**Background**

We supply fittings and control gear to builders of large model aircraft, who install them in their own airframes. Their rudders are worked by two cables, one for each direction, kept taut in flight. We need a digital rudder servo complete with rudder tray and double arm, ready to screw down. It is a premium product: cost matters less than strength and accurate centring.

**Goals**

- Stall torque of 1.96 N m at 6.0 V and 2.4 N m at 7.4 V, which is a pull of 5.5 kg on an outer cable.
- 500 degrees a second at 7.4 V.
- Holds 0.7 N m continuously.
- Travel of at least 60 degrees each way.
- No more than 0.5 degree of free play at the arm.
- Carries 150 N from the cables, along the length of the case: nearly 50 N of pretension in each, plus the stall pull.
- Gears can be inspected and greased without unsoldering.

**Constraints**

- Yearly volume: 3,000.
- Drops into a 41 x 21 mm opening in plywood, which may be notched for the lead. Feet within 65 x 55 mm, taking standard servo grommets.
- At most 30 mm below the underside of the feet and 26 mm above it.
- Mass up to 110 g.
- M3 ball links at spans of 88.5 and 76.5 mm, to match the rudder horns.
- Two-cell lithium pack, 8.4 V when full. Three-way servo plug at 2.54 mm pitch, good for 5 A peak. Command pulses of 0.9 to 2.1 ms.
- Engine vibration, dust and splashes; no protection class is asked.
- It need not hold its position without power.

**Design reasoning**

**Design decisions**

1. **Loads to design for.** The outer links sit 44.25 mm from the axis, so 5.5 kg (54 N) needs 54 x 0.04425 = 2.39 N m. The plug allows 5 A, so the board limits the motor to 4.6 A. That lets through 4.6 A x 3.33 mN m/A x 238 x 0.69 = 2.52 N m, and I size the gears for it. The 150 N cable pull is a separate load.

2. **The cable pull is meant to bypass the output shaft.** The simple layout hangs the arm on the splined shaft. The spline's middle is 19.4 mm above the lower shaft bearing and the bearings are 14.2 mm apart, so the upper one would see 150 x 19.4 / 14.2 = 205 N before any gear load. Its static rating is about 215 N. Instead the arm has a cup that rides on a 12 x 18 x 4 mm ball bearing round a hollow post. The blade's mid-plane lies 0.3 mm from the bearing's, so little but the height of the ball links tips it.

3. **Gear cover, post and feet are one piece.** A separate tray bolted over a servo adds a joint between post and shaft, and height. One 6061-T6 tray closes the gear case, holds the upper shaft bearing and carries the post. At blade height the pull acts 12.3 mm above the feet's underside, and the feet are 44.5 mm apart lengthwise: 150 x 12.3 / 44.5 = 41 N on a pair. That bends each 2.7 mm foot by about 12 MPa at its gusset.

4. **Four meshes.** A 17 mm coreless motor fits the 20 mm case. It is wound with fewer turns of thicker wire for 21,000 rpm, because 20,000 through 238:1 would give only 504 degrees a second before the drag of gears and shaft seal. The last wheel can have 34 teeth at module 0.5 (17.7 mm over the tips) in the 18 mm gear room. With three meshes the other two would share 70:1, or 8.4 each: even at module 0.3 that is an 84-tooth wheel, 25 mm across. Four meshes of 5, 4, 3.5 and 3.4 fit, at the price of one more mesh's friction.

5. **The train folds over the motor.** The second gear stands on a hood over the motor pinion, so three axes suffice, 9 and 11 mm apart. The first and third gears turn on a fixed 2 mm hardened pin. A 2.5 mm pin would leave about 0.25 mm of steel under the first pinion's teeth. Bending in the pin is estimated at 800 MPa at 2.52 N m, still to be tested. The motor pinion is brass, the first wheel tempered 42CrMo4, the rest case-hardened 16MnCr5.

6. **The output gear has a bearing on each side.** The last mesh gives 2.52 / 0.0085 = 296 N tangentially, or 327 N along the 25 degree line of action. The lower bearing takes 157 N and the upper 170 N, against static ratings of about 280 and 215 N. A shoulder on the lower bearing takes a push on the arm. A hardened pin in the gear meets the round ends of an arc-shaped pocket in the tray at 95 degrees, 5 beyond electrical travel.

7. **The hub passes on torque.** It is tight on a 24-tooth spline and bolted to the cup by four M2.5 screws. Its boss has 0.05 mm of room all round in the cup, so arm and shaft find their own centres before the screws are tightened. The arm is 3 mm 7075-T6. With 102 N on the taut cable, push and pull in the flanks of its window come to about 40 MPa; local bending at the window's ends comes on top and is to be tested.

8. **The middle case is the heat sink.** Holding for long at 1.4 A makes 1.4² x 1.27 = 2.5 W in the winding. A moulded case would keep that heat in. An aluminium one surrounds the motor with a gap of only 0.03 mm and has eight grooves along each side for surface.

9. **One moulding carries the three gear axes.** The gear deck holds the motor, the lower bearing, the pin's brass seat and a bush. It is PBT-GF30, which keeps its size in damp air. A potentiometer hangs under the output shaft, turned by a springy acetal fork without backlash, so the control loop sees the arm's shaft and not the motor.

10. **Board and lead.** The board lies under the motor, soldered to its tabs, with film between them and 1 mm below for solder joints. It holds the current back when the motor is hot; a fold back to 1.4 A after 2 s of overload isn't in the model yet. No wire crosses the moving joint. The lead leaves through a rubber strain relief that stands 6.2 mm out from the case, so thick plywood needs the notch.

11. **Seals.** O-rings seal the shaft and the deck's spigot. Foam, squeezed from 0.5 to 0.3 mm, fills the two lower seams; corner lands set that gap, so the screws cannot crush it.

**Making, at 3,000 a year**

- Tray and arm: milled from both sides. A die-cast tray would still need its bearing seats cut.
- Hub: turned, drilled and broached; the spline runs out in a chip groove.
- Middle case: sawn from an extrusion, milled at the ends and anodised; the grooves and the motor's bore are cut last.
- Deck: moulded with 0.6 degree draft and stock on the spigot and seats, which are then cut in one holding so that the axes agree.
- Bottom cover, coupler and strain relief: moulded.
- Gears: turned and hobbed. All but the motor pinion and first wheel are then hardened and ground at their seats. The bores of the first and third gears are honed to 2.00 mm once pinion and wheel are pressed together.
- Bushes and pin seat: turned, with sized bores; the bushes are sized again once they are pressed in.
- Gaskets, film, cushion and label: die cut.
- Board: FR4 with four copper layers, its parts reflowed.
- Bought: motor, potentiometer, bearings, pins, O-rings, screws, connectors.

**Assembly**

1. Press the pinions into their wheels and on the motor, and the stop pin and coupler into the output gear. Press bush, pin seat and lower bearing into the deck. Finish the bores of the bush and of the first and third gears, measure them, and pick the three gears that leave 0.01 mm of play on the pin and in the bush; the pins all come in one gauge. Hold the first gear under the hood and press the pin through it.
2. Stick the film on the motor's end, then screw the motor and potentiometer under the deck.
3. Add the second, output and third gears; grease them and fit the spigot's O-ring.
4. Put the shaft seal in the tray, press in two bushes and size them to suit the pin and journal, press in the upper bearing, press the arm bearing on the post, and lower the tray on.
5. Slide the middle case over the motor. Solder the lead to the loose board, plug in the potentiometer, seat the board and solder the motor's tabs.
6. Fit the cover and four long screws, with removable thread locker against vibration.
7. Fit arm, hub, centre screw and hub screws.

For service, take off the hub and arm, remove the four case screws and lift the tray.

**Check against the brief**

- Torque: to be tested. Calculated 2.52 N m at 7.4 V (at the 4.6 A limit) and 2.16 at 6.0 V (6.0 / 1.52 ohm with bridge and lead = 3.95 A), if the gears reach 0.69 efficiency. Both are short-time figures.
- Speed: to be tested. 21,000 rpm / 238 = 529 degrees a second leaves 29 for the drag of gears and shaft seal, which must be measured.
- Continuous 0.7 N m: to be tested. 1.4 A gives 0.77 N m; the winding's temperature decides, and has to be worked out with the copper's resistance hot, which raises the 2.5 W.
- Travel: met, 90 degrees each way against 60.
- Free play: not yet met by calculation, and to be tested. The teeth alone give 0.22 degree; with 0.03 mm of running play I estimate 0.7, and 0.8 under load. Tighter bores risk seizing if they are left as pressed. So the gear bores and bushes are finished to size after pressing and paired with pins and journals by measured size, which cuts the running play to 0.01 mm: 0.22 + 0.48 / 3 = 0.38 degree, or about 0.48 under load. The shaft's 0.005 mm of room in its bearings adds 0.005 / 8.5 rad = 0.03 degree, making 0.51: over the limit, before the bearings' internal play. The last mesh needs less backlash: halving its 0.02 mm saves 0.07 degree. The total play, and whether the gears still run freely when hot and at full torque, have to be tested.
- Centring: to be tested; the potentiometer's drift and the board's dead band add to the free play.
- Cable load: to be tested at 150 N; the calculated stresses in arm and feet are low. But the cup has 0.02 mm of play on its bearing, more than the shaft's 0.005, so the bolted hub hands the shaft some of the pull, as does the ball links' height. That share, on top of the upper bearing's 170 N, must be worked out before release; a closer cup lowers it.
- Greasing without unsoldering: met. Removing the middle case does need the motor's tabs unsoldered.
- Opening: met, 40 x 20 mm body in 41 x 21, with the notch in thick plywood.
- Feet: met, about 59 x 49 mm within 65 x 55, with 4.5 mm grommet holes.
- Height: met, 26.7 mm below the feet's underside (limit 30) and 22.8 mm above (limit 26).
- Mass: met, 92 g of 110.
- Link spans: met, 2 x 44.25 = 88.5 and 2 x 38.25 = 76.5 mm.
- Plug: met, three ways at 2.54 mm pitch, 5 A peak against a limit of 4.6 A.
- Supply up to 8.4 V and command pulses: to be tested on the finished board.
- Dust, splashes and vibration: to be tested.
- No power: the arm is not held, as allowed.
- Cost: not costed.

design.py (build123d, millimetres) builds the pieces and their assembly, and ends with product, the parts list, where each made piece names the folder of its shop programs. Its other words: bodies: what moves as one, the first standing still; joins: how the copies of a body hold; joints: a tree, each at 0 in the pose drawn; flexible: thin and springy; couples: gears, screws, belts and cables; cables: drawn only; order: each copy with the way it comes from, and how far; show: about six seconds of the product at work; stands: false if it is held, hung or bolted down; mounted: what a wall, door or bench holds; carries: the load of its use; yearly: how many are made in a year; spec: the ratings, loads, sizes and flows of such a product; drives: what moves each axis; tools: tool points with their payload. Part 1 of 2:

FILE: design.py
"""Standard-size digital rudder servo with a bearing tray and a double arm."""
from math import acos, atan2, cos, degrees, hypot, pi, radians, sin, tan

from build123d import *


# The output axis stands at x = y = 0; the lead leaves toward +x (rear).
UP = (Align.CENTER, Align.CENTER, Align.MIN)
DOWN = (Align.CENTER, Align.CENTER, Align.MAX)
EDGE = 0.3  # chamfer on the milled edges
LEAD_IN = 0.2
DRAFT, FLOW_R = 0.6, 0.3  # of the mouldings: draft, and the radius in their inside corners

# Case stack: cover, middle case, deck and tray; a gasket seals the two lower joints and an O-ring the gear case
CASE_L, CASE_W, CASE_R, CASE_X = 40, 20, 1.5, -10  # standard servo body, for a 41 x 21 opening with room for the lead
SCREW_INSET, SCREW_HOLE = 2.2, 2.2
CORNERS = [(CASE_X + i * (CASE_L / 2 - SCREW_INSET), j * (CASE_W / 2 - SCREW_INSET)) for i in (-1, 1) for j in (-1, 1)]
GASKET_T, GASKET_GAP, GASKET_CORNER_R = 0.5, 0.3, 1  # foam that fills the seam; the screws clamp on corner lands as high as the gap
LAND_W, LAND_PLAY = 5.2, 0.05
SPIGOT_R, SPIGOT_PLAY, SPIGOT_H, LIP_T = 9, 0.01, 2, 0.8  # the deck's milled spigot locates the tray
RING_CORD, RING_GLAND_R, RING_GLAND_H = 0.6, 9.45, 0.8  # O-ring round the spigot, squeezed by 23 %
ROOM_R, LIP_PLAY, LIP_H, FRONT_LIP_END, REAR_LIPS = 8.2, 0.1, 0.8, -22, (3.6, 6)  # inside deck and cover; the cover's lips
COVER_Z, COVER_H, COVER_FLOOR, CORNER_STEP, CORNER_W = 0.8, 2, 1, 0.5, 4.6
CASE_H, BOARD_ROOM_H = 14.5, 1.4
DECK_H, DECK_FLOOR = 5.3, 1.4
CASE_Z = COVER_Z + COVER_H + GASKET_GAP
DECK_Z = CASE_Z + CASE_H + GASKET_GAP
TRAY_Z = DECK_Z + DECK_H
REAR = CASE_X + CASE_L / 2
FIN_COUNT, FIN_PITCH, FIN_FIRST, FIN_GAP, FIN_DEPTH = 8, 1.5, 2.3, 0.7, 0.4
BAY_R, MOTOR_WALL, BAY_FLAT, BAY_CORNER_R = 8.5, 1.2, 9, 0.6  # electronics bay
CASE_SCREW_L, CASE_HEAD_D, CASE_HEAD_H = 25, 3.5, 1.3

# Gear train, 238 : 1 in four meshes: module, pinion teeth, wheel teeth, backlash of each gear
# Teeth, pin, bushes and O-rings are greased at assembly with lithium-PTFE servo grease, NLGI 1.
STAGES = [(0.3, 10, 50, 0.03), (0.3, 12, 48, 0.02), (0.4, 10, 35, 0.01), (0.5, 10, 34, 0.01)]
PRESSURE_ANGLE, SHIFT, TIP_CUT = 25, 0.3, 0.15
MIDDLE_X = -STAGES[3][0] * (STAGES[3][1] + STAGES[3][2]) / 2
MOTOR_X = MIDDLE_X - STAGES[0][0] * (STAGES[0][1] + STAGES[0][2]) / 2  # the second gear stands over the motor
PRESS, RUN, FLOAT = 0.02, 0.03, 0.05  # interference (half of it in thin steel rings), play round and inside the motor and potentiometer, and end float
PIN_D, PIN_L = 1.99, 13.8  # fixed 2 mm DIN 5402 needle roller in its gauge -8/-10 um, on which the first and third gears turn
RUNNING_BORE, BORE_LEAD_IN = 2.00, 0.1  # of bushes, first and third pinion, finished after pressing and paired with pin and journals by measured size: 0.01 running play
BUSH_D, BUSH_L, BUSH_SEAT_H, BUSH_FLANGE, BUSH_FLANGE_T = 3.5, 1.6, 1.8, 0.4, 0.2
PIN_SEAT_D, PIN_SEAT_L = 5, 1.35  # spreads the pin's load in the deck
MOTOR_PINION_W = 2
FIRST_SEAT_D, FIRST_SEAT_L, FIRST_SEAT_BORE, FIRST_PINION_W, FIRST_WHEEL_W = 3, 1, 2.07, 1.7, 0.9
SECOND_SEAT_D, SECOND_SEAT_L, SECOND_PINION_W, SECOND_WHEEL_W, JOURNAL_D, JOURNAL_L = 3.2, 2.85, 3.05, 1.3, 1.99, 1.8
SECOND_HUB_D, SECOND_HUB_H, SECOND_BORE, SECOND_ROOF = 9.4, 6, 7, 2.6
THIRD_SEAT_D, THIRD_SEAT_L, THIRD_PINION_W, THIRD_WHEEL_W = 4, 2.75, 4.8, 2.6
FIRST_WHEEL_TOP = TRAY_Z + BUSH_FLANGE_T + FLOAT + FIRST_SEAT_L
SECOND_Z = FIRST_WHEEL_TOP + 0.25
THIRD_Z = FIRST_WHEEL_TOP + FIRST_PINION_W + FLOAT
THIRD_WHEEL_Z = THIRD_Z + THIRD_PINION_W
CEILING_Z = THIRD_WHEEL_Z + THIRD_SEAT_L + FLOAT + BUSH_FLANGE_T
OUTPUT_Z = THIRD_Z + 0.1

LOWER_BEARING, UPPER_BEARING, LARGE_BEARING = (5, 11, 4), (6, 10, 3), (12, 18, 4)  # MR115, MR106 and 6701: bore, outside, width
OUTPUT_W, OUTPUT_CHAMFER, SHAFT_COLLAR_D, SHAFT_COLLAR_H, COLLAR_ROOT_R, SHAFT_L = 4.4, 0.3, 7, 3, 0.5, 15.7
STUB_D, STUB_L, STUB_JOURNAL_L = 6.2, 3.2, 3.6  # its shoulder stands on the lower bearing, which takes a push on the arm
END_FLOAT = 0.1  # under the upper bearing
RELIEF_D, RELIEF_H = 8.6, 0.2  # keeps a shoulder off the other ring
SPLINE_D, SPLINE_ROOT, SPLINE_APEX, SPLINE_L, SPLINE_TEETH = 5.8, 5.3, 5.2, 3, 24  # 24-tooth servo spline, 90 degree serrations
SPLINE_GRIP, SPLINE_TIP_PLAY, CHIP_GROOVE_W, HUB_GROOVE_D = 0.014, 0.1, 0.7, 6.1  # the hub is 0.005 tight on each flank; both broaches run out in a groove
SOCKET_L, SOCKET_W, SOCKET_H, SOCKET_PILOT_H = 3.2, 1.4, 1.8, 2.2  # takes the coupler's tongue
STOP_R, STOP_D, STOP_L, STOP_PROUD, STOP_ANGLE = 6, 2, 6, 1.8, 95
SHAFT_TAP, SHAFT_DRILL = 5, 6.2
SEAL_CORD, SEAL_GLAND_D, SEAL_GLAND_H = 0.8, 7.3, 1.1
LOWER_BEARING_Z = OUTPUT_Z - STUB_L - LOWER_BEARING[2]
UPPER_BEARING_Z = OUTPUT_Z + OUTPUT_W + SHAFT_COLLAR_H + END_FLOAT
SEAL_Z = UPPER_BEARING_Z + UPPER_BEARING[2] + RELIEF_H
TRAVEL = 90

# Deck, motor, potentiometer and board
MOTOR_D, MOTOR_L, MOTOR_NOSE_D, MOTOR_NOSE_H, MOTOR_SHAFT_D, MOTOR_SHAFT_L = 17, 18, 4.2, 0.8, 1.5, 3
MOTOR_SCREW_Y, MOTOR_TAB_D, MOTOR_TAB_L, MOTOR_TAB_HOLE = 5.5, 1, 1.5, 1.2
MOTOR_TABS = [(3, 4.5), (3, -4.5)]
MOTOR_Z = TRAY_Z - DECK_FLOOR
HOOD_D, HOOD_ROOM_H, HOOD_WINDOW_X = 6.4, 1.9, 1.1
HOOD_TOP = SECOND_Z + SECOND_HUB_H - SECOND_SEAT_L - FLOAT - BUSH_FLANGE_T
HOUSING_WALL, LEDGE_T, LEDGE_HOLE = 1.4, 1.2, 5.4  # round and under the lower bearing
COUPLER_BASE, COUPLER_GRIP, JAW_T, JAW_GAP, JAW_L, JAW_PAD_L, JAW_GRIP, BLADE_IN = 0.9, 0.06, 0.8, 1.6, 4.2, 0.8, 0.24, 2.2
COUPLER_Z = OUTPUT_Z - STUB_L - STUB_JOURNAL_L
POT_D, POT_H, POT_PILOT_H, POT_PLAY, POT_SCREW_Y, POT_EAR_W, POT_EAR_T = 8.6, 4.6, 1.5, 0.1, 6.1, 3.2, 0.5
POT_SHAFT_D, POT_FLATS, POT_SHAFT_L, POT_BLADE_L, POT_LUG_PITCH, POT_LUG_L, POT_LUG_H = 2.4, 1.4, 2.8, 2.6, 2, 1, 0.6
POT_SCREW_D, POT_SCREW_L, POT_PILOT_HOLE, POT_PILOT_L = 1.6, 4, 1.3, 4.2
POT_Z = COUPLER_Z - COUPLER_BASE - JAW_L + BLADE_IN - POT_SHAFT_L
INSULATOR_D, INSULATOR_T, INSULATOR_FRONT = 16.8, 0.2, -1.5
BOARD_HALF_OUTLINE, BOARD_T, LEAD_HOLE = [(-21, 7.8), (1.5, 7.8), (7, 3.2)], 0.8, 1
BOARD_Z = MOTOR_Z - MOTOR_L - INSULATOR_T - BOARD_T  # 1 above the cover's floor, for the solder joints
LEAD_PADS = [(3.4, y) for y in (-2.4, 0, 2.4)]  # ground, supply, signal
SENSOR_AT, SENSOR_PITCH, SENSOR_SOCKET, SENSOR_PLUG, SENSOR_PLUG_IN = (-1.2, 5.3), 0.8, (4.6, 2.6, 1.8), (3.4, 1.6, 3), 1.2  # JST SUR, three ways
CUSHION_X, CUSHION_L, CUSHION_W, CUSHION_R, CUSHION_T = -16, 9, 5, 1, 1.5  # squeezed by a third

# Tray
SKIRT_H, FLANGE_T, GUSSET_H, STEP_H, PAD_H, SHOULDER_H = 3.5, 2.7, 1.9, 4, 3.1, 0.8
FLANGE_TOP = SKIRT_H + FLANGE_T
STEP_TOP = FLANGE_TOP + STEP_H
PAD_TOP = STEP_TOP + PAD_H
POST_Z = PAD_TOP + SHOULDER_H
TRAY_H = POST_Z + LARGE_BEARING[2]
FLANGE_HALF, NOSE_X, NOSE_HALF, ROOT_R = 11.8, -36.8, 10.5, 0.76
FOOT_Y, FRONT_FOOT_X, REAR_FOOT_X, FOOT_W, FOOT_END, FOOT_HOLE, FOOT_SLOT = 20, -27.8, 16.7, 9.6, 2.5, 4.5, 2.5  # takes servo grommets
LEG_ANGLE, CROTCH_R, LEDGE = 30, 15.5, 3
STEP_FRONT, GUSSET_HALF, GUSSET_SLOPE = -30, 13.5, (1.2, 1)
PAD_FRONT, PAD_HALF, BUMP_R = -23.8, 8.6, 6
LABEL_X, LABEL_L, LABEL_W, LABEL_R, LABEL_T, LABEL_RECESS, LABEL_GAP = -17.5, 10.8, 15.6, 1.3, 0.2, 0.2, 0.15
SHOULDER_D, POST_BORE, POST_DEPTH, SHAFT_HOLE = 13.6, 10.4, 2.7, 6.2
WHEEL_ROOM_H, GEAR_ROOM_H, STOP_ROOM_H, THIRD_ROOM_R, HUB_ROOM_R, PINION_ROOM_R = 3.7, 7.9, 9.6, 7.6, 6.4, 3.3
CORNER_TAP, CORNER_DRILL = 5, 6.2

# Arm and hub
ARM_L, ARM_T, ARM_BOSS_R, TIP_R = 97, 3, 12.5, 4.25
LINK_HOLES = [(0, 44.25), (-4.9, 44.25), (-3.8, 38.25)]  # M3 ball links, spans 88.5 and 76.5
ARM_FRONT = (-5.6, -9.1)  # the front edge at the boss and at the tip
ARM_NECK, ARM_SWEEP = (0.8, 38.9), 18
WINDOW, WINDOW_R = [(-0.7, 17.4), (2.6, 17.4), (-2, 30.8)], 2.5
CUP_D, CUP_H, CUP_ROOT_R, CUP_EDGE = 21.8, 7.5, 1.2, 0.4
CUP_BORE_H, CUP_FLOAT, CUP_RELIEF_D, CUP_RELIEF_H, CUP_HOLE = 4.1, 0.3, 16.6, 0.2, 8.5  # the cup slides on its bearing
HUB_D, HUB_T, HUB_CHAMFER, HUB_RECESS_D, HUB_RECESS_H, HUB_PCD, HUB_HOLE = 19.8, 2, 1.2, 6.8, 3.2, 13, 2.7
HUB_BOSS_D, HUB_BOSS_H, HUB_PILOT = 8.4, 6.1, SPLINE_ROOT + SPLINE_TIP_PLAY
ARM_Z = TRAY_Z + TRAY_H + CUP_FLOAT - CUP_BORE_H
HUB_Z = ARM_Z + CUP_H
HUB_SOCKET_H = OUTPUT_Z + SHAFT_L - (HUB_Z - HUB_BOSS_H)
HUB_SCREWS = [(HUB_PCD / 2 * cos(k * pi / 2), HUB_PCD / 2 * sin(k * pi / 2)) for k in range(4)]

# Lead
WIRE_D, GRIP, TWIST_PITCH, PLUG_PITCH = 1.6, 0.1, 10.4, 2.54
POT_WIRE_D, POT_WIRE_LOOP = 0.5, (-8.4, 17)  # x and top of the slack in the potentiometer's lead
NOTCH_W, NOTCH_H, COLLAR_W, COLLAR_H, COLLAR_T, COLLAR_EDGE_R = 6.4, 3.2, 7.6, 4.4, 1.4, 0.35
RELIEF_L, RELIEF_ROOT, RELIEF_FLANGE_T = 6.2, (6.8, 3.6), 1
RELIEF_TIP = (6.3, 3.1)
LEAD_Z = CASE_Z + NOTCH_H / 2
PLUG_X, PLUG_L, PLUG_W, PLUG_H = 94, 14, 7.9, 2.6
TWIST_PHASE, LEAD_SAG = 190, [(20, 3.6), (42, 6.4), (68, 6.4), (88, 2)]  # the middle core's first angle; the lead's height along x
STICKER_D, STICKER_T, STICKER_Y, STICKER_Z = 8.4, 0.1, -1.7, 12.4


# ---- Outlines ----

def outline(half):
    """A face that is symmetric about y = 0, from the corners (x, y, radius) of its half."""
    corners = half + [(x, -y, r) for x, y, r in reversed(half) if y]
    with BuildSketch() as sketch:
        Polygon(*[(x, y) for x, y, _ in reversed(corners)], align=None)
        for x, y, r in corners:
            if r:
                fillet(sketch.vertices().sort_by_distance((x, y, 0))[0], r)
    return sketch.sketch


def round_hull(circles):
    """The face inside a band stretched round circles (x, y, radius), listed anticlockwise."""
    spans = []
    for (x0, y0, r0), (x1, y1, r1) in zip(circles, circles[1:] + circles[:1]):
        out = atan2(y1 - y0, x1 - x0) - acos((r0 - r1) / hypot(x1 - x0, y1 - y0))
        spans.append(((x0 + r0 * cos(out), y0 + r0 * sin(out)), (x1 + r1 * cos(out), y1 + r1 * sin(out))))
    with BuildSketch() as sketch:
        with BuildLine():
            for (start, end), (onward, _) in zip(spans, spans[1:] + spans[:1]):
                side = Line(start, end)
                TangentArc(end, onward, tangent=side % 1)
        make_face()
    return sketch.sketch


def stadium(radius):
    """The round-ended room between the motor's axis and the output's."""
    return round_hull([(MOTOR_X, 0, radius), (0, 0, radius)])


def case_outline():
    with BuildSketch() as sketch:
        with Locations((CASE_X, 0)):
            RectangleRounded(CASE_L, CASE_W, CASE_R)
    return sketch.sketch


def lip_outline(start, end):
    """The length of the cover's locating lip between two values of x."""
    outer, inner = stadium(BAY_R - LIP_PLAY), stadium(BAY_R - LIP_PLAY - LIP_T)
    with BuildSketch() as sketch:
        add(outer)
        add(inner, mode=Mode.SUBTRACT)
        with Locations(((start + end) / 2, 0)):
            Rectangle(end - start, CASE_W, mode=Mode.INTERSECT)
    return sketch.sketch


def mitred(inset, diagonal, radius):
    """Half of the case's outline, drawn in by inset, with its corners cut off at 45 degrees at a distance from the axes."""
    half = CASE_W / 2 - inset
    side = diagonal * 2 ** 0.5 - half
    return [(MOTOR_X - half, side, radius), (MOTOR_X - side, half, radius), (side, half, radius), (half, side, radius)]


def gasket_corners():
    return mitred(0, CASE_W / 2, GASKET_CORNER_R)


def fin_root_outline():
    """The floor of the grooves between the fins: it follows each corner round, and runs out at 45 degrees where the plain end begins."""
    half, reach = CASE_W / 2 - FIN_DEPTH, (CASE_W / 2 - CASE_R) * 2 + (CASE_R - FIN_DEPTH) * 2 ** 0.5
    out = CASE_W / 2 + 1
    return outline([(MOTOR_X - out, reach - out, 0), (MOTOR_X - reach + half, half, CASE_R - FIN_DEPTH), (reach - half, half, CASE_R - FIN_DEPTH), (out, reach - out, 0)])


def board_outline():
    return outline([(x, y, 0) for x, y in BOARD_HALF_OUTLINE])


def land_outline():
    """The four corners of a joint face, outside its gasket."""
    gasket = outline(mitred(-1, CASE_W / 2 + LAND_PLAY, 0))
    with BuildSketch() as sketch:
        with Locations((CASE_X, 0)):
            with GridLocations(CASE_L, CASE_W, 2, 2):
                Rectangle(2 * LAND_W, 2 * LAND_W)
            RectangleRounded(CASE_L, CASE_W, CASE_R, mode=Mode.INTERSECT)
        add(gasket, mode=Mode.SUBTRACT)
    return sketch.sketch


def tip_diameter(module, teeth, shift):
    return module * (teeth + 2 + 2 * shift - 2 * TIP_CUT * (shift > 0))


def toothed(module, teeth, shift, backlash):
    """An involute gear's face, with a tooth on +x."""
    a, pitch_r = radians(PRESSURE_ANGLE), module * teeth / 2
    base_r = pitch_r * cos(a)
    tip_r = tip_diameter(module, teeth, shift) / 2
    root_r = pitch_r + module * (shift - 1.25)
    low_r = max(base_r, root_r)

    def half_tooth(r):
        b = acos(min(base_r / r, 1))
        return (module * (pi / 2 + 2 * shift * tan(a)) - backlash) / (2 * pitch_r) + tan(a) - a - tan(b) + b

    def at(r, turn):
        return r * cos(turn), r * sin(turn)

    flank, step = [low_r + (tip_r - low_r) * (k / 4) ** 1.5 for k in range(5)], 2 * pi / teeth
    with BuildLine() as tooth:
        for side in (-1, 1):
            for radii in (flank[:3], flank[2:]):
                ThreePointArc(*[at(r, side * half_tooth(r)) for r in radii])
            if low_r > root_r:
                Line(at(root_r, side * half_tooth(low_r)), at(low_r, side * half_tooth(low_r)))
        ThreePointArc(*[at(tip_r, side * half_tooth(tip_r)) for side in (-1, 0, 1)])
        ThreePointArc(*[at(root_r, turn) for turn in (half_tooth(low_r), step / 2, step - half_tooth(low_r))])
    with BuildSketch() as sketch:
        make_face([edge.rotate(Axis.Z, 360 * k / teeth) for k in range(teeth) for edge in tooth.edges()])
    return sketch.sketch


def pinion_face(stage):
    return toothed(STAGES[stage][0], STAGES[stage][1], SHIFT, STAGES[stage][3])


def wheel_face(stage):
    return toothed(STAGES[stage][0], STAGES[stage][2], -SHIFT, STAGES[stage][3])


def section(points):
    """A face in the XZ plane from (radius, z) points, to revolve about z."""
    with BuildSketch(Plane.XZ) as sketch:
        Polygon(*points, align=None)
    return sketch.sketch


def raised(sketch, z):
    return Pos(0, 0, z) * sketch


def on_leg(along, across):
    """A point of the rear leg, measured from the hole of its foot."""
    a = radians(LEG_ANGLE)
    return REAR_FOOT_X + along * sin(a) + across * cos(a), FOOT_Y + along * cos(a) - across * sin(a)


def leg_x(across, y):
    """Where a line along the rear leg crosses y."""
    x0, y0 = on_leg(0, across)
    return x0 + (y - y0) * tan(radians(LEG_ANGLE))


def flange_outline():
    front, back, end = FRONT_FOOT_X - FOOT_W / 2, FRONT_FOOT_X + FOOT_W / 2, FOOT_Y + FOOT_END
    plate = outline([(NOSE_X + 1.2, 0, 50), (NOSE_X, NOSE_HALF, 2.5), (front, 14, 4), (front, end, 0.7), (back, end, 0.6),
                     (back, FLANGE_HALF, 10), (leg_x(-FOOT_W / 2, FLANGE_HALF), FLANGE_HALF, 9), (*on_leg(FOOT_END, -FOOT_W / 2), 0.7),
                     (*on_leg(FOOT_END, FOOT_W / 2), 0.7), (leg_x(FOOT_W / 2, 0), 0, CROTCH_R)])
    with BuildSketch() as sketch:
        add(plate)
        for side in (-1, 1):
            with Locations(Location((FRONT_FOOT_X, side * FOOT_Y), side * 90), Location((REAR_FOOT_X, side * FOOT_Y), side * (90 - LEG_ANGLE))):
                Circle(FOOT_HOLE / 2, mode=Mode.SUBTRACT)
                Rectangle(FOOT_W / 2, FOOT_SLOT, align=(Align.MIN, Align.CENTER), mode=Mode.SUBTRACT)
    return sketch.sketch


def plinth_outline():
    """The foot of the gear cover, with a gusset toward each of the four feet."""
    half, rib = CASE_W / 2, FOOT_W / 2 - LEDGE
    return outline([(STEP_FRONT + 1.4, 0, 60), (STEP_FRONT - 0.14, half + 1, 1), (FRONT_FOOT_X, GUSSET_HALF, 1.5), (FRONT_FOOT_X + 4, GUSSET_HALF, 1.5),
                    (FRONT_FOOT_X + 6.6, half, 5), (7, half, 6), (10.8, GUSSET_HALF, 1.5), (13.2, GUSSET_HALF, 1.5),
                    (leg_x(rib, 12.4), 12.4, 0.8), (leg_x(rib, 0), 0, CROTCH_R + LEDGE)])


def step_outline():
    half, rib = CASE_W / 2, FOOT_W / 2 - LEDGE
    return outline([(STEP_FRONT + 1.4, 0, 60), (STEP_FRONT, half, 0.6), (leg_x(rib, half), half, 0.45), (leg_x(rib, 0), 0, CROTCH_R + LEDGE)])


def pad_outline():
    with BuildSketch() as sketch:
        Circle(PAD_HALF)
        Rectangle(-PAD_FRONT, 2 * PAD_HALF, align=(Align.MAX, Align.CENTER))
        with Locations((MOTOR_X, 0)):
            Circle(BUMP_R)
        front = sketch.vertices().filter_by_position(Axis.X, PAD_FRONT - 0.01, PAD_FRONT + 0.01)
        fillet([v for v in front if abs(v.Y) < BUMP_R], 2.5)
        fillet(sketch.vertices().group_by(Axis.Y)[0].sort_by(Axis.X)[:1] + sketch.vertices().group_by(Axis.Y)[-1].sort_by(Axis.X)[:1], 0.6)
    return sketch.sketch


def label_outline(gap=0.0):
    with BuildSketch() as sketch:
        RectangleRounded(LABEL_L - 2 * gap, LABEL_W - 2 * gap, LABEL_R - gap)
    return sketch.sketch


def gear_room():
    return round_hull([(MOTOR_X, 0, HUB_ROOM_R), (0, 0, SPIGOT_R)])


def third_room():
    return round_hull([(MOTOR_X, 0, PINION_ROOM_R), (MIDDLE_X, 0, THIRD_ROOM_R)])


def stop_room():
    """The arc that the stop pin runs in; its round ends are the stops."""
    width = STOP_D + 0.6
    sweep = STOP_ANGLE - degrees((width - STOP_D) / 2 / STOP_R)
    with BuildSketch() as sketch:
        with BuildLine(mode=Mode.PRIVATE):
            path = CenterArc((0, 0), STOP_R, -sweep, 2 * sweep)
        SlotArc(path, width)
        with BuildLine():
            rim = CenterArc((0, 0), STOP_R, -sweep, 2 * sweep)
            Polyline(rim @ 1, (0, 0), rim @ 0)
        make_face()
        Circle(UPPER_BEARING[1] / 2 + LEAD_IN)
    return sketch.sketch


def arm_outline():
    tip, a = ARM_L / 2, radians(ARM_SWEEP)
    touch = (ARM_BOSS_R * cos(a), ARM_BOSS_R * sin(a))
    lobe = LINK_HOLES[0]
    with BuildSketch() as sketch:
        Polygon((0, 0), touch, (touch[0] - (lobe[1] - touch[1]) * tan(a), lobe[1]), (lobe[0], tip), (ARM_FRONT[1], tip), (ARM_FRONT[0], ARM_BOSS_R - 2), align=None)
        with Locations(lobe):
            Circle(TIP_R)
        Circle(ARM_BOSS_R)
        for corner, radius in (((ARM_FRONT[1], tip), TIP_R), (ARM_NECK, 5), ((ARM_FRONT[0], ARM_BOSS_R - 1), 8)):
            fillet(sketch.vertices().sort_by_distance((*corner, 0))[0], radius)
        add(window_outline(), mode=Mode.SUBTRACT)
        split(bisect_by=Plane.XZ, keep=Keep.BOTTOM)
        mirror(about=Plane.XZ)
    return sketch.sketch


def window_outline():
    return round_hull([(x, y, WINDOW_R) for x, y in WINDOW])


def bay_outline():
    """The middle case's room for the board's parts and the potentiometer."""
    with BuildSketch() as sketch:
        Circle(BAY_R)
        Rectangle(-MOTOR_X, 2 * BAY_R, align=(Align.MAX, Align.CENTER))
        RectangleRounded(2 * BAY_R, BAY_FLAT, BAY_CORNER_R)
        with Locations((MOTOR_X, 0)):
            Circle(MOTOR_D / 2 + MOTOR_WALL, mode=Mode.SUBTRACT)
        fillet(sketch.vertices().group_by(Axis.X)[0], 1)
    return sketch.sketch


def spline_face(socket=False):
    """The 24-tooth servo spline, or the hub's socket, which grips its flanks and clears its tips and roots."""
    tooth, play = SPLINE_D / 10, SPLINE_TIP_PLAY * socket
    with BuildSketch() as sketch:
        Circle(SPLINE_D / 2 + play / 4)
        with PolarLocations((SPLINE_APEX - SPLINE_GRIP * socket) / 2 + tooth, SPLINE_TEETH):
            RegularPolygon(tooth, 4, mode=Mode.SUBTRACT)
        Circle((SPLINE_ROOT + play) / 2)
    return sketch.sketch


def blade_face():
    """The potentiometer's flatted shaft."""
    with BuildSketch() as sketch:
        Circle(POT_SHAFT_D / 2)
        Rectangle(POT_FLATS, 2 * POT_SHAFT_D, mode=Mode.INTERSECT)
    return sketch.sketch


# ---- Case ----

def make_tray():
    """Gear cover, bearing post and four feet in one piece; z = 0 is its joint face."""
    bore, outside, width = UPPER_BEARING
    pocket_top = UPPER_BEARING_Z + width - TRAY_Z
    post_r, floor = (LARGE_BEARING[0] + PRESS / 2) / 2, TRAY_H - POST_DEPTH
    with BuildPart() as tray:
        extrude(raised(flange_outline(), SKIRT_H), FLANGE_T)
        chamfer(tray.edges().group_by(Axis.Z)[-1], EDGE)
        extrude(case_outline(), SKIRT_H)
        extrude(raised(plinth_outline(), FLANGE_TOP), GUSSET_H)
        fillet(tray.faces().filter_by(Plane.XY).filter_by_position(Axis.Z, FLANGE_TOP - 0.01, FLANGE_TOP + 0.01)[0].inner_wires()[0].edges(), ROOT_R)
        with BuildSketch(Plane.YZ):
            run, fall = GUSSET_SLOPE
            top = FLANGE_TOP + GUSSET_H
            Polygon((GUSSET_HALF - 1.1 * run, top + 0.1 * fall), (GUSSET_HALF + 0.1 * run, top - 1.1 * fall), (GUSSET_HALF + 0.1 * run, top + 0.1 * fall), align=None)
            mirror(about=Plane.YZ)
        extrude(amount=CASE_L, both=True, mode=Mode.SUBTRACT)
        extrude(raised(step_outline(), FLANGE_TOP + GUSSET_H), STEP_H - GUSSET_H)
        chamfer(tray.edges().group_by(Axis.Z)[-1], EDGE)
        extrude(raised(pad_outline(), STEP_TOP), PAD_H)
        chamfer(tray.edges().group_by(Axis.Z)[-1], EDGE)
        fillet(tray.faces().filter_by(Plane.XY).filter_by_position(Axis.Z, STEP_TOP - 0.01, STEP_TOP + 0.01)[0].inner_wires()[0].edges(), ROOT_R)
        extrude(Pos(LABEL_X, 0, PAD_TOP) * label_outline(), -LABEL_RECESS, mode=Mode.SUBTRACT)
        # Hollow post for the 6701 bearing
        revolve(section([(0, PAD_TOP), (SHOULDER_D / 2, PAD_TOP), (SHOULDER_D / 2, POST_Z), (post_r, POST_Z), (post_r, TRAY_H - EDGE), (post_r - EDGE, TRAY_H),
                         (POST_BORE / 2, TRAY_H), (POST_BORE / 2, floor), (0, floor)]))
        # Gland of the case's O-ring and gear rooms
        extrude(stadium(RING_GLAND_R), RING_GLAND_H, mode=Mode.SUBTRACT)
        chamfer(tray.faces().sort_by(Axis.Z)[0].inner_wires()[0].edges(), LEAD_IN)
        extrude(stadium(SPIGOT_R), WHEEL_ROOM_H, mode=Mode.SUBTRACT)
        extrude(gear_room(), GEAR_ROOM_H, mode=Mode.SUBTRACT)
        extrude(stop_room(), STOP_ROOM_H, mode=Mode.SUBTRACT)
        extrude(third_room(), CEILING_Z - TRAY_Z, mode=Mode.SUBTRACT)
        # MR106 pocket, seal gland and shaft hole
        for diameter, top in ((outside - PRESS / 2, pocket_top), (RELIEF_D, pocket_top + RELIEF_H), (SEAL_GLAND_D, pocket_top + RELIEF_H + SEAL_GLAND_H), (SHAFT_HOLE, TRAY_H)):
            Cylinder(diameter / 2, top, align=UP, mode=Mode.SUBTRACT)
        # Bush seats and threads of the case screws
        with Locations(*[(x, 0, CEILING_Z - TRAY_Z) for x in (MIDDLE_X, MOTOR_X)]):
            Cylinder(BUSH_D / 2, BUSH_SEAT_H, align=UP, mode=Mode.SUBTRACT)
        with Locations(*CORNERS):
            Cylinder(1, CORNER_TAP, align=UP, mode=Mode.SUBTRACT)
            Cylinder(0.8, CORNER_DRILL, align=UP, mode=Mode.SUBTRACT)
    return tray.part


def make_middle_case():
    """Finned heat sink that holds the motor."""
    groove = case_outline() - fin_root_outline()
    with BuildPart() as case:
        extrude(case_outline(), CASE_H)
        extrude(bay_outline(), CASE_H, mode=Mode.SUBTRACT)
        extrude(stadium(BAY_R), BOARD_ROOM_H, mode=Mode.SUBTRACT)
        with Locations((MOTOR_X, 0)):
            Cylinder((MOTOR_D + 2 * RUN) / 2, CASE_H, align=UP, mode=Mode.SUBTRACT)
        with Locations((MOTOR_X, 0, CASE_H)):
            Cone(MOTOR_D / 2, MOTOR_D / 2 + RUN + LEAD_IN, RUN + LEAD_IN, align=DOWN, mode=Mode.SUBTRACT)
        with Locations(*CORNERS):
            Cylinder(SCREW_HOLE / 2, CASE_H, align=UP, mode=Mode.SUBTRACT)
        with Locations((REAR, 0, 0)):
            Box(6, NOTCH_W, NOTCH_H, align=UP, mode=Mode.SUBTRACT)
        for k in range(FIN_COUNT):
            extrude(raised(groove, FIN_FIRST + k * FIN_PITCH), FIN_GAP / 2, both=True, mode=Mode.SUBTRACT)
    return case.part


def hood_window():
    """The opening through which the first wheel reaches the motor pinion."""
    with BuildPart() as window:
        with Locations((MOTOR_X, 0, DECK_H - DECK_FLOOR)):
            Cone(HOOD_D / 2 + 0.25, HOOD_D / 2 + 0.05, DECK_FLOOR + HOOD_ROOM_H, align=UP)
        split(bisect_by=Plane((MOTOR_X + HOOD_WINDOW_X, 0, DECK_H), z_dir=(1, 0, -tan(radians(DRAFT)))))
    return window.part


def make_gear_deck(stock=0.0):
    """It is moulded with stock on the spigot and the three seats, which are then cut in one holding."""
    under, hood_top, ledge = DECK_H - DECK_FLOOR, HOOD_TOP - DECK_Z, LOWER_BEARING_Z - DECK_Z
    seat_r, housing_r = (LOWER_BEARING[1] - PRESS) / 2 - stock, LOWER_BEARING[1] / 2 + HOUSING_WALL
    pot_r, pot_face = (POT_D + POT_PLAY) / 2, POT_Z - POT_PILOT_H - DECK_Z
    slope = tan(radians(DRAFT))
    with BuildPart() as deck:
        extrude(case_outline(), DECK_H, taper=DRAFT)
        extrude(stadium(ROOM_R), under, taper=DRAFT, mode=Mode.SUBTRACT)
        with Locations((MOTOR_X, 0)):
            Cone(MOTOR_D / 2 + 0.15, MOTOR_D / 2 + 0.1, under, align=UP, mode=Mode.SUBTRACT)
        fillet(deck.edges().filter_by_position(Axis.Z, under - 0.01, under + 0.01), FLOW_R)
        extrude(land_outline(), GASKET_GAP, dir=(0, 0, -1))
        # Spigot that enters the tray and carries the O-ring
        extrude(raised(stadium(SPIGOT_R - SPIGOT_PLAY + stock), DECK_H), SPIGOT_H)
        if not stock:
            chamfer(deck.edges().group_by(Axis.Z)[-1], EDGE)
        extrude(raised(stadium(SPIGOT_R - SPIGOT_PLAY - LIP_T), DECK_H), SPIGOT_H, mode=Mode.SUBTRACT)
        # Housing of the MR115 bearing, which runs on down as the potentiometer's pilot
        revolve(section([(0, under), (housing_r + slope * (under - ledge + LEDGE_T), under), (housing_r, ledge - LEDGE_T), (pot_r + LEDGE_T + slope * (ledge - pot_face), ledge - LEDGE_T),
                         (pot_r + LEDGE_T, pot_face), (0, pot_face)]))
        # The potentiometer's two bosses also locate the deck in the middle case's bay
        with BuildSketch(Plane.XY.offset(under)):
            SlotOverall(2 * (BAY_R - LIP_PLAY / 2), POT_EAR_W + 0.2, rotation=90)
        extrude(amount=pot_face - under, taper=DRAFT)
        with Locations(*[(0, y, pot_face) for y in (-POT_SCREW_Y, POT_SCREW_Y)]):
            Cylinder(POT_PILOT_HOLE / 2, POT_PILOT_L, align=UP, mode=Mode.SUBTRACT)
        mouth = [(seat_r + slope * LOWER_BEARING[2], DECK_H)] if stock else [(seat_r, DECK_H - LEAD_IN), (seat_r + LEAD_IN, DECK_H)]
        revolve(section([(0, pot_face), (pot_r + LEAD_IN, pot_face), (pot_r, pot_face + LEAD_IN), (pot_r - slope * (ledge - pot_face), ledge - LEDGE_T), (LEDGE_HOLE / 2, ledge - LEDGE_T),
                         (LEDGE_HOLE / 2, ledge - RELIEF_H), (RELIEF_D / 2, ledge - RELIEF_H), (RELIEF_D / 2, ledge + stock), (seat_r, ledge + stock), *mouth, (0, DECK_H)]), mode=Mode.SUBTRACT)
        # Hood over the motor pinion, which centres the motor's nose and holds the second gear's lower bush
        with Locations((MOTOR_X, 0, DECK_H)):
            Cone(HOOD_D / 2, HOOD_D / 2 - slope * (hood_top - DECK_H), hood_top - DECK_H, align=UP)
        with Locations((MOTOR_X, 0, under)):
            Cone(MOTOR_NOSE_D / 2 + slope * (DECK_FLOOR + HOOD_ROOM_H), MOTOR_NOSE_D / 2, DECK_FLOOR + HOOD_ROOM_H, align=UP, mode=Mode.SUBTRACT)
            Cylinder((BUSH_D - PRESS) / 2 - stock, hood_top - under, align=UP, mode=Mode.SUBTRACT)
        add(hood_window(), mode=Mode.SUBTRACT)
        with Locations((MIDDLE_X, 0, under)):
            Cylinder((PIN_SEAT_D - PRESS) / 2 - stock, DECK_FLOOR, align=UP, mode=Mode.SUBTRACT)
        with Locations(*[(MOTOR_X, y, under) for y in (-MOTOR_SCREW_Y, MOTOR_SCREW_Y)]):
            Cylinder(0.9, DECK_FLOOR, align=UP, mode=Mode.SUBTRACT)
        with Locations(*[(x, y, -GASKET_GAP) for x, y in CORNERS]):
            Cone(SCREW_HOLE / 2 + slope * (DECK_H + GASKET_GAP), SCREW_HOLE / 2, DECK_H + GASKET_GAP, align=UP, mode=Mode.SUBTRACT)
    return deck.part


def make_bottom_cover():
    with BuildPart() as cover:
        extrude(case_outline(), COVER_H)
        extrude(raised(stadium(ROOM_R), COVER_FLOOR), COVER_H, mode=Mode.SUBTRACT)
        fillet(cover.edges().filter_by_position(Axis.Z, COVER_FLOOR - 0.01, COVER_FLOOR + 0.01), FLOW_R)
        for ends in ((REAR - CASE_L, FRONT_LIP_END), REAR_LIPS):
            extrude(raised(lip_outline(*ends), COVER_FLOOR), COVER_H - COVER_FLOOR + LIP_H)
        extrude(raised(land_outline(), COVER_H), GASKET_GAP, dir=(0, 0, 1))
        with BuildSketch():
            with Locations(*[(CASE_X + i * CASE_L / 2, j * CASE_W / 2) for i in (-1, 1) for j in (-1, 1)]):
                RectangleRounded(2 * CORNER_W, 2 * CORNER_W, CORNER_W - SCREW_INSET)
        extrude(amount=CORNER_STEP, mode=Mode.SUBTRACT)
        with Locations(*CORNERS):
            Cylinder(SCREW_HOLE / 2, COVER_H + GASKET_GAP, align=UP, mode=Mode.SUBTRACT)
    return cover.part


def make_gasket():
    """Self-adhesive closed-cell foam, 1.5 wide, which is laid from its liner."""
    with BuildPart() as gasket:
        extrude(outline(gasket_corners()), GASKET_T)
        extrude(stadium(BAY_R), GASKET_T, mode=Mode.SUBTRACT)
    return gasket.part


def make_insulator():
    """Self-adhesive film between the motor's end and the board"""
    with BuildPart() as insulator:
        Cylinder(INSULATOR_D / 2, INSULATOR_T, align=UP)
        split(bisect_by=Plane.YZ.offset(INSULATOR_FRONT))
        with Locations(*MOTOR_TABS):
            Cylinder(MOTOR_TAB_HOLE / 2, INSULATOR_T, align=UP, mode=Mode.SUBTRACT)
    return insulator.part


def make_cushion():
    """Foam that holds the board against the insulator"""
    with BuildPart() as cushion:
        with BuildSketch():
            RectangleRounded(CUSHION_L, CUSHION_W, CUSHION_R)
        extrude(amount=CUSHION_T)
    return cushion.part


def wire_passage():
    """Three tight bores, which hug the cores, and the slit that joins them."""
    with BuildSketch(Plane.YZ) as sketch:
        with GridLocations(WIRE_D, 0, 3, 1):
            Circle((WIRE_D - GRIP) / 2)
        Rectangle(2 * WIRE_D, WIRE_D / 3)
    return sketch.sketch


def make_strain_relief():
    """Its neck sits in the notch of the rear wall, whose outer face is x = 0."""
    wall = REAR - BAY_R
    with BuildPart() as relief:
        with BuildSketch(Plane.YZ):
            RectangleRounded(COLLAR_W, COLLAR_H, 0.7)
        extrude(amount=COLLAR_T)
        fillet(relief.edges().group_by(Axis.X)[-1], COLLAR_EDGE_R)
        with BuildSketch(Plane.YZ.offset(COLLAR_T)):
            RectangleRounded(*RELIEF_ROOT, 0.5)
        with BuildSketch(Plane.YZ.offset(RELIEF_L)):
            RectangleRounded(*RELIEF_TIP, 0.5)
        loft()
        Box(wall, NOTCH_W + GRIP, NOTCH_H + GRIP, align=(Align.MAX, Align.CENTER, Align.CENTER))  # squeezed in the notch
        with Locations((-wall, 0, -(NOTCH_H + GRIP) / 2)):
            Box(RELIEF_FLANGE_T, COLLAR_W, (NOTCH_H + GRIP + COLLAR_H) / 2, align=(Align.MAX, Align.CENTER, Align.MIN))
        extrude(wire_passage(), RELIEF_L, both=True, mode=Mode.SUBTRACT)
    return relief.part


def make_label():
    with BuildPart() as label:
        extrude(label_outline(LABEL_GAP), LABEL_T)
    return label.part


def make_sticker():
    with BuildPart() as sticker:
        Cylinder(STICKER_D / 2, STICKER_T, align=UP)
    return sticker.part


# ---- Arm ----

def make_arm():
    """Double arm, whose cup rides on the 6701 bearing."""
    r, bore = CUP_D / 2, (LARGE_BEARING[1] + PRESS) / 2
    with BuildPart() as arm:
        extrude(arm_outline(), ARM_T)
        chamfer(arm.edges().group_by(Axis.Z)[0] + arm.edges().group_by(Axis.Z)[-1], EDGE)
        with Locations((0, 0, ARM_T)):
            Cylinder(r, CUP_H - ARM_T, align=UP)
        chamfer(arm.edges().group_by(Axis.Z)[-1], CUP_EDGE)
        fillet([e for e in arm.edges().filter_by(GeomType.CIRCLE).filter_by_position(Axis.Z, ARM_T - 0.01, ARM_T + 0.01) if abs(e.radius - r) < 0.01], CUP_ROOT_R)
        revolve(section([(0, 0), (bore + EDGE, 0), (bore, EDGE), (bore, CUP_BORE_H), (CUP_RELIEF_D / 2, CUP_BORE_H), (CUP_RELIEF_D / 2, CUP_BORE_H + CUP_RELIEF_H),
                         (CUP_HOLE / 2, CUP_BORE_H + CUP_RELIEF_H), (CUP_HOLE / 2, CUP_H - EDGE), (CUP_HOLE / 2 + EDGE, CUP_H), (0, CUP_H)]), mode=Mode.SUBTRACT)
        with Locations(*HUB_SCREWS):
            Cylinder(1.25, CUP_H, align=UP, mode=Mode.SUBTRACT)  # M2.5
        with Locations(*[(x, side * y, ARM_T) for x, y in LINK_HOLES for side in (-1, 1)]):
            CounterSinkHole(1.5, 1.65, counter_sink_angle=90)  # M3
    return arm.part


def make_hub():
    """Takes the torque from the spline to the arm; z = 0 lies on the cup. The centre screw draws it onto the spline."""
    r, boss, recess, floor = HUB_D / 2, HUB_BOSS_D / 2, HUB_RECESS_D / 2, HUB_SOCKET_H - HUB_BOSS_H
    with BuildPart() as hub:
        revolve(section([(HUB_PILOT / 2 + EDGE, -HUB_BOSS_H), (boss - EDGE, -HUB_BOSS_H), (boss, EDGE - HUB_BOSS_H), (boss, 0), (r, 0), (r, HUB_T - HUB_CHAMFER), (r - HUB_CHAMFER, HUB_T),
                         (recess + LEAD_IN, HUB_T), (recess, HUB_T - LEAD_IN), (recess, HUB_T - HUB_RECESS_H), (HUB_HOLE / 2, HUB_T - HUB_RECESS_H), (HUB_HOLE / 2, floor),
                         (HUB_GROOVE_D / 2, floor), (HUB_GROOVE_D / 2, floor - CHIP_GROOVE_W), (HUB_PILOT / 2, floor - CHIP_GROOVE_W), (HUB_PILOT / 2, EDGE - HUB_BOSS_H)]))
        extrude(raised(spline_face(socket=True), -HUB_BOSS_H), HUB_SOCKET_H - CHIP_GROOVE_W / 2, mode=Mode.SUBTRACT)
        with Locations(*HUB_SCREWS):
            Cylinder(HUB_HOLE / 2, HUB_T, align=UP, mode=Mode.SUBTRACT)
    return hub.part


# ---- Gears ----

def make_motor_pinion():
    with BuildPart() as pinion:
        extrude(pinion_face(0), MOTOR_PINION_W)
        Cylinder((MOTOR_SHAFT_D - PRESS) / 2, MOTOR_PINION_W, align=UP, mode=Mode.SUBTRACT)
    return pinion.part


def bored_pinion(stage, width, seat_d, seat_l, bore, seat_bore):
    """A pinion on z = 0 that turns on the middle pin, with the seat for its wheel beneath."""
    with BuildPart() as pinion:
        extrude(pinion_face(stage), width)
        Cylinder((seat_d + PRESS) / 2, seat_l, align=DOWN)
        chamfer(pinion.edges().group_by(Axis.Z)[0], BORE_LEAD_IN)
        for end, diameter, depth in ((Location((0, 0, width)), bore, width), (Location((0, 0, -seat_l), (180, 0, 0)), seat_bore, seat_l)):
            with Locations(end):
                CounterSinkHole(diameter / 2, diameter / 2 + BORE_LEAD_IN, depth, counter_sink_angle=90)
    return pinion.part


def make_first_pinion():
    """It runs on the bore under its teeth; under the thin seat, which the wheel squeezes, the bore is relieved."""
    return bored_pinion(1, FIRST_PINION_W, FIRST_SEAT_D, FIRST_SEAT_L, RUNNING_BORE, FIRST_SEAT_BORE)

def make_second_pinion():
    """Cut solid on its shaft, whose two journals run in bronze bushes."""
    journal, seat = JOURNAL_D / 2, (SECOND_SEAT_D + PRESS) / 2
    low, high = -SECOND_SEAT_L - JOURNAL_L, SECOND_PINION_W + JOURNAL_L
    with BuildPart() as pinion:
        extrude(pinion_face(2), SECOND_PINION_W)
        revolve(section([(0, low), (journal - LEAD_IN, low), (journal, low + LEAD_IN), (journal, -SECOND_SEAT_L), (seat - BORE_LEAD_IN, -SECOND_SEAT_L), (seat, BORE_LEAD_IN - SECOND_SEAT_L),
                         (seat, 0), (journal, 0), (journal, high - LEAD_IN), (journal - LEAD_IN, high), (0, high)]))
    return pinion.part


def make_third_pinion():
    """It runs on the whole length of its bore."""
    return bored_pinion(3, THIRD_PINION_W, THIRD_SEAT_D, THIRD_SEAT_L, RUNNING_BORE, RUNNING_BORE)


def plain_wheel(stage, width, bore):
    """A steel wheel that is pressed on its pinion, which enters from above."""
    with BuildPart() as wheel:
        extrude(wheel_face(stage), width)
        with Locations((0, 0, width)):
            CounterSinkHole(bore / 2, bore / 2 + BORE_LEAD_IN, counter_sink_angle=90)
    return wheel.part


def make_first_wheel():
    return plain_wheel(0, FIRST_WHEEL_W, FIRST_SEAT_D)


def make_second_wheel():
    """Its hollow hub reaches over the deck's hood and lifts the second pinion to the third wheel."""
    with BuildPart() as wheel:
        extrude(wheel_face(1), SECOND_WHEEL_W)
        Cylinder(SECOND_HUB_D / 2, SECOND_HUB_H, align=UP)
        chamfer(wheel.edges().group_by(Axis.Z)[-1], EDGE)
        Cylinder(SECOND_BORE / 2, SECOND_HUB_H - SECOND_ROOF, align=UP, mode=Mode.SUBTRACT)
        with Locations((0, 0, SECOND_HUB_H)):
            CounterSinkHole(SECOND_SEAT_D / 2, SECOND_SEAT_D / 2 + LEAD_IN, counter_sink_angle=90)
    return wheel.part


def make_third_wheel():
    return plain_wheel(2, THIRD_WHEEL_W, THIRD_SEAT_D)


def shaft_section():
    """Half of the output shaft: lower journal, stub, a disc that lies within the gear, collar, upper journal and the groove under the spline."""
    upper, lower, end = (UPPER_BEARING[0] - PRESS / 4) / 2, (LOWER_BEARING[0] - PRESS / 4) / 2, -STUB_L - STUB_JOURNAL_L
    stub, collar, disc, neck = STUB_D / 2, SHAFT_COLLAR_D / 2, STOP_R - STOP_D / 2 - LEAD_IN, SHAFT_L - SPLINE_L - CHIP_GROOVE_W
    with BuildSketch(Plane.XZ) as sketch:
        Polygon((0, end), (lower - LEAD_IN, end), (lower, end + LEAD_IN), (lower, -STUB_L), (stub, -STUB_L), (stub, 0), (disc, 0), (disc, OUTPUT_W), (collar, OUTPUT_W),
                (collar, OUTPUT_W + SHAFT_COLLAR_H), (upper, OUTPUT_W + SHAFT_COLLAR_H), (upper, neck - LEAD_IN), (SPLINE_D / 2, neck), (SPLINE_APEX / 2, neck),
                (SPLINE_APEX / 2, SHAFT_L - SPLINE_L), (0, SHAFT_L - SPLINE_L), align=None)
        for root in ((stub, 0), (collar, OUTPUT_W)):
            fillet(sketch.vertices().sort_by_distance((*root, 0))[0], COLLAR_ROOT_R)
    return sketch.sketch


def make_output_gear():
    """Gear, shaft and spline in one piece, with a journal on each side of the teeth; z = 0 is the gear's underside."""
    tip, end = tip_diameter(STAGES[3][0], STAGES[3][2], -SHIFT) / 2, -STUB_L - STUB_JOURNAL_L
    with BuildPart() as gear:
        extrude(wheel_face(3), OUTPUT_W)
        extrude(raised(spline_face(), SHAFT_L - SPLINE_L), SPLINE_L)
        # Lead-ins of the teeth and the spline
        revolve(section([(0, 0), (tip - OUTPUT_CHAMFER, 0), (tip + FLOAT, OUTPUT_CHAMFER + FLOAT), (tip + FLOAT, SHAFT_L - SPLINE_L), (SPLINE_D / 2 + FLOAT, SHAFT_L - EDGE - FLOAT),
                         (SPLINE_D / 2 - EDGE, SHAFT_L), (0, SHAFT_L)]), mode=Mode.INTERSECT)
        revolve(shaft_section())
        with BuildSketch(Plane.XY.offset(end)):
            SlotOverall(SOCKET_L, SOCKET_W, rotation=90)
        extrude(amount=SOCKET_H, mode=Mode.SUBTRACT)
        with Locations((0, 0, end)):
            Cylinder(SOCKET_W / 2, SOCKET_PILOT_H, align=UP, mode=Mode.SUBTRACT)
        with Locations((STOP_R, 0, 0)):
            Cylinder((STOP_D - PRESS / 2) / 2, OUTPUT_W, align=UP, mode=Mode.SUBTRACT)
        with Locations((0, 0, SHAFT_L)):
            CounterSinkHole(1.25, 1.25 + LEAD_IN, SHAFT_TAP, counter_sink_angle=90)  # M2.5
            Cylinder(1.025, SHAFT_DRILL, align=DOWN, mode=Mode.SUBTRACT)
    return gear.part


def flanged_bush(diameter, length, bore):
    """z = 0 is the flange's underside."""
    r, flange = (diameter + PRESS) / 2, diameter / 2 + BUSH_FLANGE
    with BuildPart() as bush:
        revolve(section([(bore / 2, -length), (r - LEAD_IN, -length), (r, LEAD_IN - length), (r, 0), (flange, 0), (flange, BUSH_FLANGE_T),
                         (bore / 2 + BORE_LEAD_IN, BUSH_FLANGE_T), (bore / 2, BUSH_FLANGE_T - BORE_LEAD_IN)]))
    return bush.part


def make_bush():
    """Two carry the second gear, and one holds the head of the middle pin."""
    return flanged_bush(BUSH_D, BUSH_L, RUNNING_BORE)


def make_pin_seat():
    """Grips the foot of the middle pin."""
    return flanged_bush(PIN_SEAT_D, PIN_SEAT_L, PIN_D - PRESS / 2)


def make_coupler():
    """Its tongue is pressed into the output shaft. Two springy jaws pinch the potentiometer's blade with about 2.5 N:
    they turn it without backlash, and slide on it along the axis and across."""
    outer, inner, pad, tip = JAW_GAP / 2 + JAW_T, JAW_GAP / 2, (POT_FLATS - JAW_GRIP) / 2, -COUPLER_BASE - JAW_L
    with BuildPart() as coupler:
        with BuildSketch():
            SlotOverall(SOCKET_L, SOCKET_W + COUPLER_GRIP, rotation=90)
        extrude(amount=SOCKET_H - LEAD_IN)
        chamfer(coupler.edges().group_by(Axis.Z)[-1], LEAD_IN)
        with BuildSketch(Plane.XZ) as fork:
            Polygon((0, 0), (0, -COUPLER_BASE), (inner, -COUPLER_BASE), (inner, tip + JAW_PAD_L + EDGE), (pad, tip + JAW_PAD_L), (pad, tip + EDGE), (pad + EDGE, tip), (outer, tip), (outer, 0), align=None)
            fillet(fork.vertices().sort_by_distance((inner, -COUPLER_BASE, 0))[0], FLOW_R)
            mirror(about=Plane.YZ)
        extrude(amount=SOCKET_L / 2, both=True)
    return coupler.part


def make_board():
    """Controller and current-limiting H-bridge; the motor's tabs are soldered into it"""
    with BuildPart() as board:
        extrude(board_outline(), BOARD_T, dir=(0, 0, 1))
        with Locations(*[(MOTOR_X + x, y) for x, y in MOTOR_TABS]):
            Cylinder(MOTOR_TAB_HOLE / 2, BOARD_T, align=UP, mode=Mode.SUBTRACT)
        with Locations(*LEAD_PADS):
            Cylinder(LEAD_HOLE / 2, BOARD_T, align=UP, mode=Mode.SUBTRACT)
    return board.part


# ---- Bought parts ----

def make_motor_stator():
    """Coreless motor: can, inner magnet, and the plastic end cap that holds the two tabs; z = 0 is its mounting face."""
    r, shaft = MOTOR_D / 2, MOTOR_SHAFT_D / 2 + RUN
    with BuildPart() as stator:
        Cylinder(r, MOTOR_L, align=DOWN)
        chamfer(stator.edges().filter_by(GeomType.CIRCLE), EDGE)
        Cylinder(MOTOR_NOSE_D / 2, MOTOR_NOSE_H, align=UP)
        revolve(section([(0, MOTOR_NOSE_H), (0, 1 - MOTOR_L), (shaft, 1 - MOTOR_L), (shaft, 2 - MOTOR_L), (r - 1, 2 - MOTOR_L), (r - 1, -2.8), (r - 2.3, -2.8),
                         (r - 2.3, 5 - MOTOR_L), (shaft, 5 - MOTOR_L), (shaft, MOTOR_NOSE_H)]), mode=Mode.SUBTRACT)
        with Locations((0, -MOTOR_SCREW_Y), (0, MOTOR_SCREW_Y)):
            Cylinder(0.8, 2.6, align=DOWN, mode=Mode.SUBTRACT)
        with Locations(*[(x, y, -MOTOR_L) for x, y in MOTOR_TABS]):
            Cylinder(MOTOR_TAB_D / 2, MOTOR_TAB_L, align=DOWN)
    return stator.part


def make_motor_rotor():
    """Coreless motor: shaft, commutator and cup winding."""
    r, shaft = MOTOR_D / 2, MOTOR_SHAFT_D / 2
    with BuildPart() as rotor:
        revolve(section([(0, 1.1 - MOTOR_L), (shaft, 1.1 - MOTOR_L), (shaft, 2.2 - MOTOR_L), (1.5, 2.2 - MOTOR_L), (1.5, 3.8 - MOTOR_L), (r - 1.3, 3.8 - MOTOR_L), (r - 1.3, -3.2),
                         (r - 2, -3.2), (r - 2, 4.8 - MOTOR_L), (shaft, 4.8 - MOTOR_L), (shaft, MOTOR_SHAFT_L - BORE_LEAD_IN), (shaft - BORE_LEAD_IN, MOTOR_SHAFT_L), (0, MOTOR_SHAFT_L)]))
    return rotor.part


def make_potentiometer():
    """z = 0 is its top, which enters the deck's pilot; two ears take its screws."""
    with BuildPart() as pot:
        Cylinder(POT_D / 2, POT_H, align=DOWN)
        with BuildSketch(Plane.XY.offset(-POT_PILOT_H)):
            SlotCenterToCenter(2 * POT_SCREW_Y, POT_EAR_W, rotation=90)
            with Locations((0, -POT_SCREW_Y), (0, POT_SCREW_Y)):
                Circle((POT_SCREW_D + 2 * POT_PLAY) / 2, mode=Mode.SUBTRACT)
        extrude(amount=-POT_EAR_T)
        with Locations(*[(0, k * POT_LUG_PITCH, POT_LUG_H - POT_H) for k in (-1, 0, 1)]):
            Box(POT_D / 2 + POT_LUG_L, 1, 0.3, align=(Align.MAX, Align.CENTER, Align.CENTER))
        Cylinder(POT_SHAFT_D / 2 + RUN, POT_H - 1, align=DOWN, mode=Mode.SUBTRACT)
    return pot.part


def make_potentiometer_shaft():
    with BuildPart() as shaft:
        with Locations((0, 0, 1 - POT_H)):
            Cylinder(POT_SHAFT_D / 2, POT_H - 1 + POT_SHAFT_L - POT_BLADE_L, align=UP)
        extrude(raised(blade_face(), POT_SHAFT_L - POT_BLADE_L), POT_BLADE_L)
    return shaft.part


def make_sensor_socket():
    """Header of the potentiometer's lead; a rib keys the plug."""
    with BuildPart() as socket:
        Box(*SENSOR_SOCKET, align=UP)
        with Locations((0, 0, SENSOR_SOCKET[2] - SENSOR_PLUG_IN)):
            add(make_sensor_plug(PRESS), mode=Mode.SUBTRACT)
    return socket.part


def make_sensor_plug(less=0.0):
    """It holds in the header by friction; less narrows it to the header's hollow."""
    length, width, height = SENSOR_PLUG
    with BuildPart() as plug:
        Box(length - less, width - less, height, align=UP)
        with Locations((SENSOR_PITCH / 2, width / 2)):
            Box(0.5, 0.6, height, align=UP, mode=Mode.SUBTRACT)
    return plug.part


def make_inner_ring(bore, outside, width):
    r, land = bore / 2, bore / 2 + (outside - bore) / 8
    with BuildPart() as ring:
        revolve(section([(r, LEAD_IN), (r + LEAD_IN, 0), (land + 0.1, 0), (land + 0.1, width), (r + LEAD_IN, width), (r, width - LEAD_IN)]))
    return ring.part


def make_outer_ring(bore, outside, width):
    """With its two shields, which stand a little below the faces."""
    r, land, gap = outside / 2, outside / 2 - (outside - bore) / 8 - 0.1, bore / 2 + (outside - bore) / 8 + 0.15
    with BuildPart() as ring:
        revolve(section([(gap, LEAD_IN), (land, LEAD_IN), (land, 0), (r - LEAD_IN, 0), (r, LEAD_IN), (r, width - LEAD_IN), (r - LEAD_IN, width), (land, width),
                         (land, width - LEAD_IN), (gap, width - LEAD_IN)]))
    return ring.part


def make_pin(diameter, length):
    with BuildPart() as pin:
        Cylinder(diameter / 2, length, align=UP)
        chamfer(pin.edges().filter_by(GeomType.CIRCLE), diameter / 10)
    return pin.part


def make_o_ring(bore, cord):
    with BuildPart() as ring:
        Torus((bore + cord) / 2, cord / 2)
    return ring.part


def make_case_ring():
    """An O-ring as it lies stretched round the deck's spigot."""
    middle = (SPIGOT_R - SPIGOT_PLAY + RING_GLAND_R) / 2
    path = stadium(middle).wire()
    with BuildPart() as ring:
        with BuildSketch(Plane(path @ 0, z_dir=path % 0)):
            Circle(RING_CORD / 2)
        sweep(path=path)
    return ring.part


def make_cap_screw(diameter, length, head_d, key):
    """Socket cap screw with a knurled head."""
    flutes = 36
    with BuildPart() as screw:
        Cylinder(head_d / 2, diameter, align=UP)
        fillet(screw.edges().group_by(Axis.Z)[-1], 0.3)
        with BuildSketch():
            with PolarLocations(head_d / 2, flutes):
                Rectangle(0.14, 0.14, rotation=45)
        extrude(amount=0.7 * diameter, mode=Mode.SUBTRACT)
        Cylinder(diameter / 2, length, align=DOWN)
        chamfer(screw.edges().group_by(Axis.Z)[0], 0.12 * diameter)
        with BuildSketch(Plane.XY.offset(diameter)):
            RegularPolygon(key / 2, 6, major_radius=False)
        extrude(amount=-diameter / 2, mode=Mode.SUBTRACT)
    return screw.part


def make_pan_screw(diameter, length, head_d, head_h):
    """Pan head screw with a cross recess."""
    with BuildPart() as screw:
        Cylinder(head_d / 2, head_h, align=UP)
        fillet(screw.edges().group_by(Axis.Z)[-1], 0.6 * head_h)
        Cylinder(diameter / 2, length, align=DOWN)
        chamfer(screw.edges().group_by(Axis.Z)[0], 0.12 * diameter)
        for turn in (0, 90):
            with BuildSketch(Plane.XZ.rotated((0, 0, turn))):
                Polygon((-0.28 * head_d, head_h), (-0.1 * head_d, 0.35 * head_h), (0.1 * head_d, 0.35 * head_h), (0.28 * head_d, head_h), align=None)
            extrude(amount=0.06 * head_d, both=True, mode=Mode.SUBTRACT)
    return screw.part


def make_plug():
    """Three-way servo plug, 2.54 mm pitch, keyed by two chamfers"""
    with BuildPart() as plug:
        Box(PLUG_L, PLUG_W, PLUG_H, align=(Align.MIN, Align.CENTER, Align.MIN))
        chamfer(plug.edges().filter_by(Axis.X).group_by(Axis.Z)[-1], 0.6)
        for k in (-1, 0, 1):
            with Locations((0, k * PLUG_PITCH, PLUG_H / 2)):
                Box(4, WIRE_D + 0.1, WIRE_D + 0.1, mode=Mode.SUBTRACT)
            with Locations((PLUG_L, k * PLUG_PITCH, PLUG_H / 2)):
                Box(12, 0.9, 0.9, mode=Mode.SUBTRACT)
    return plug.part
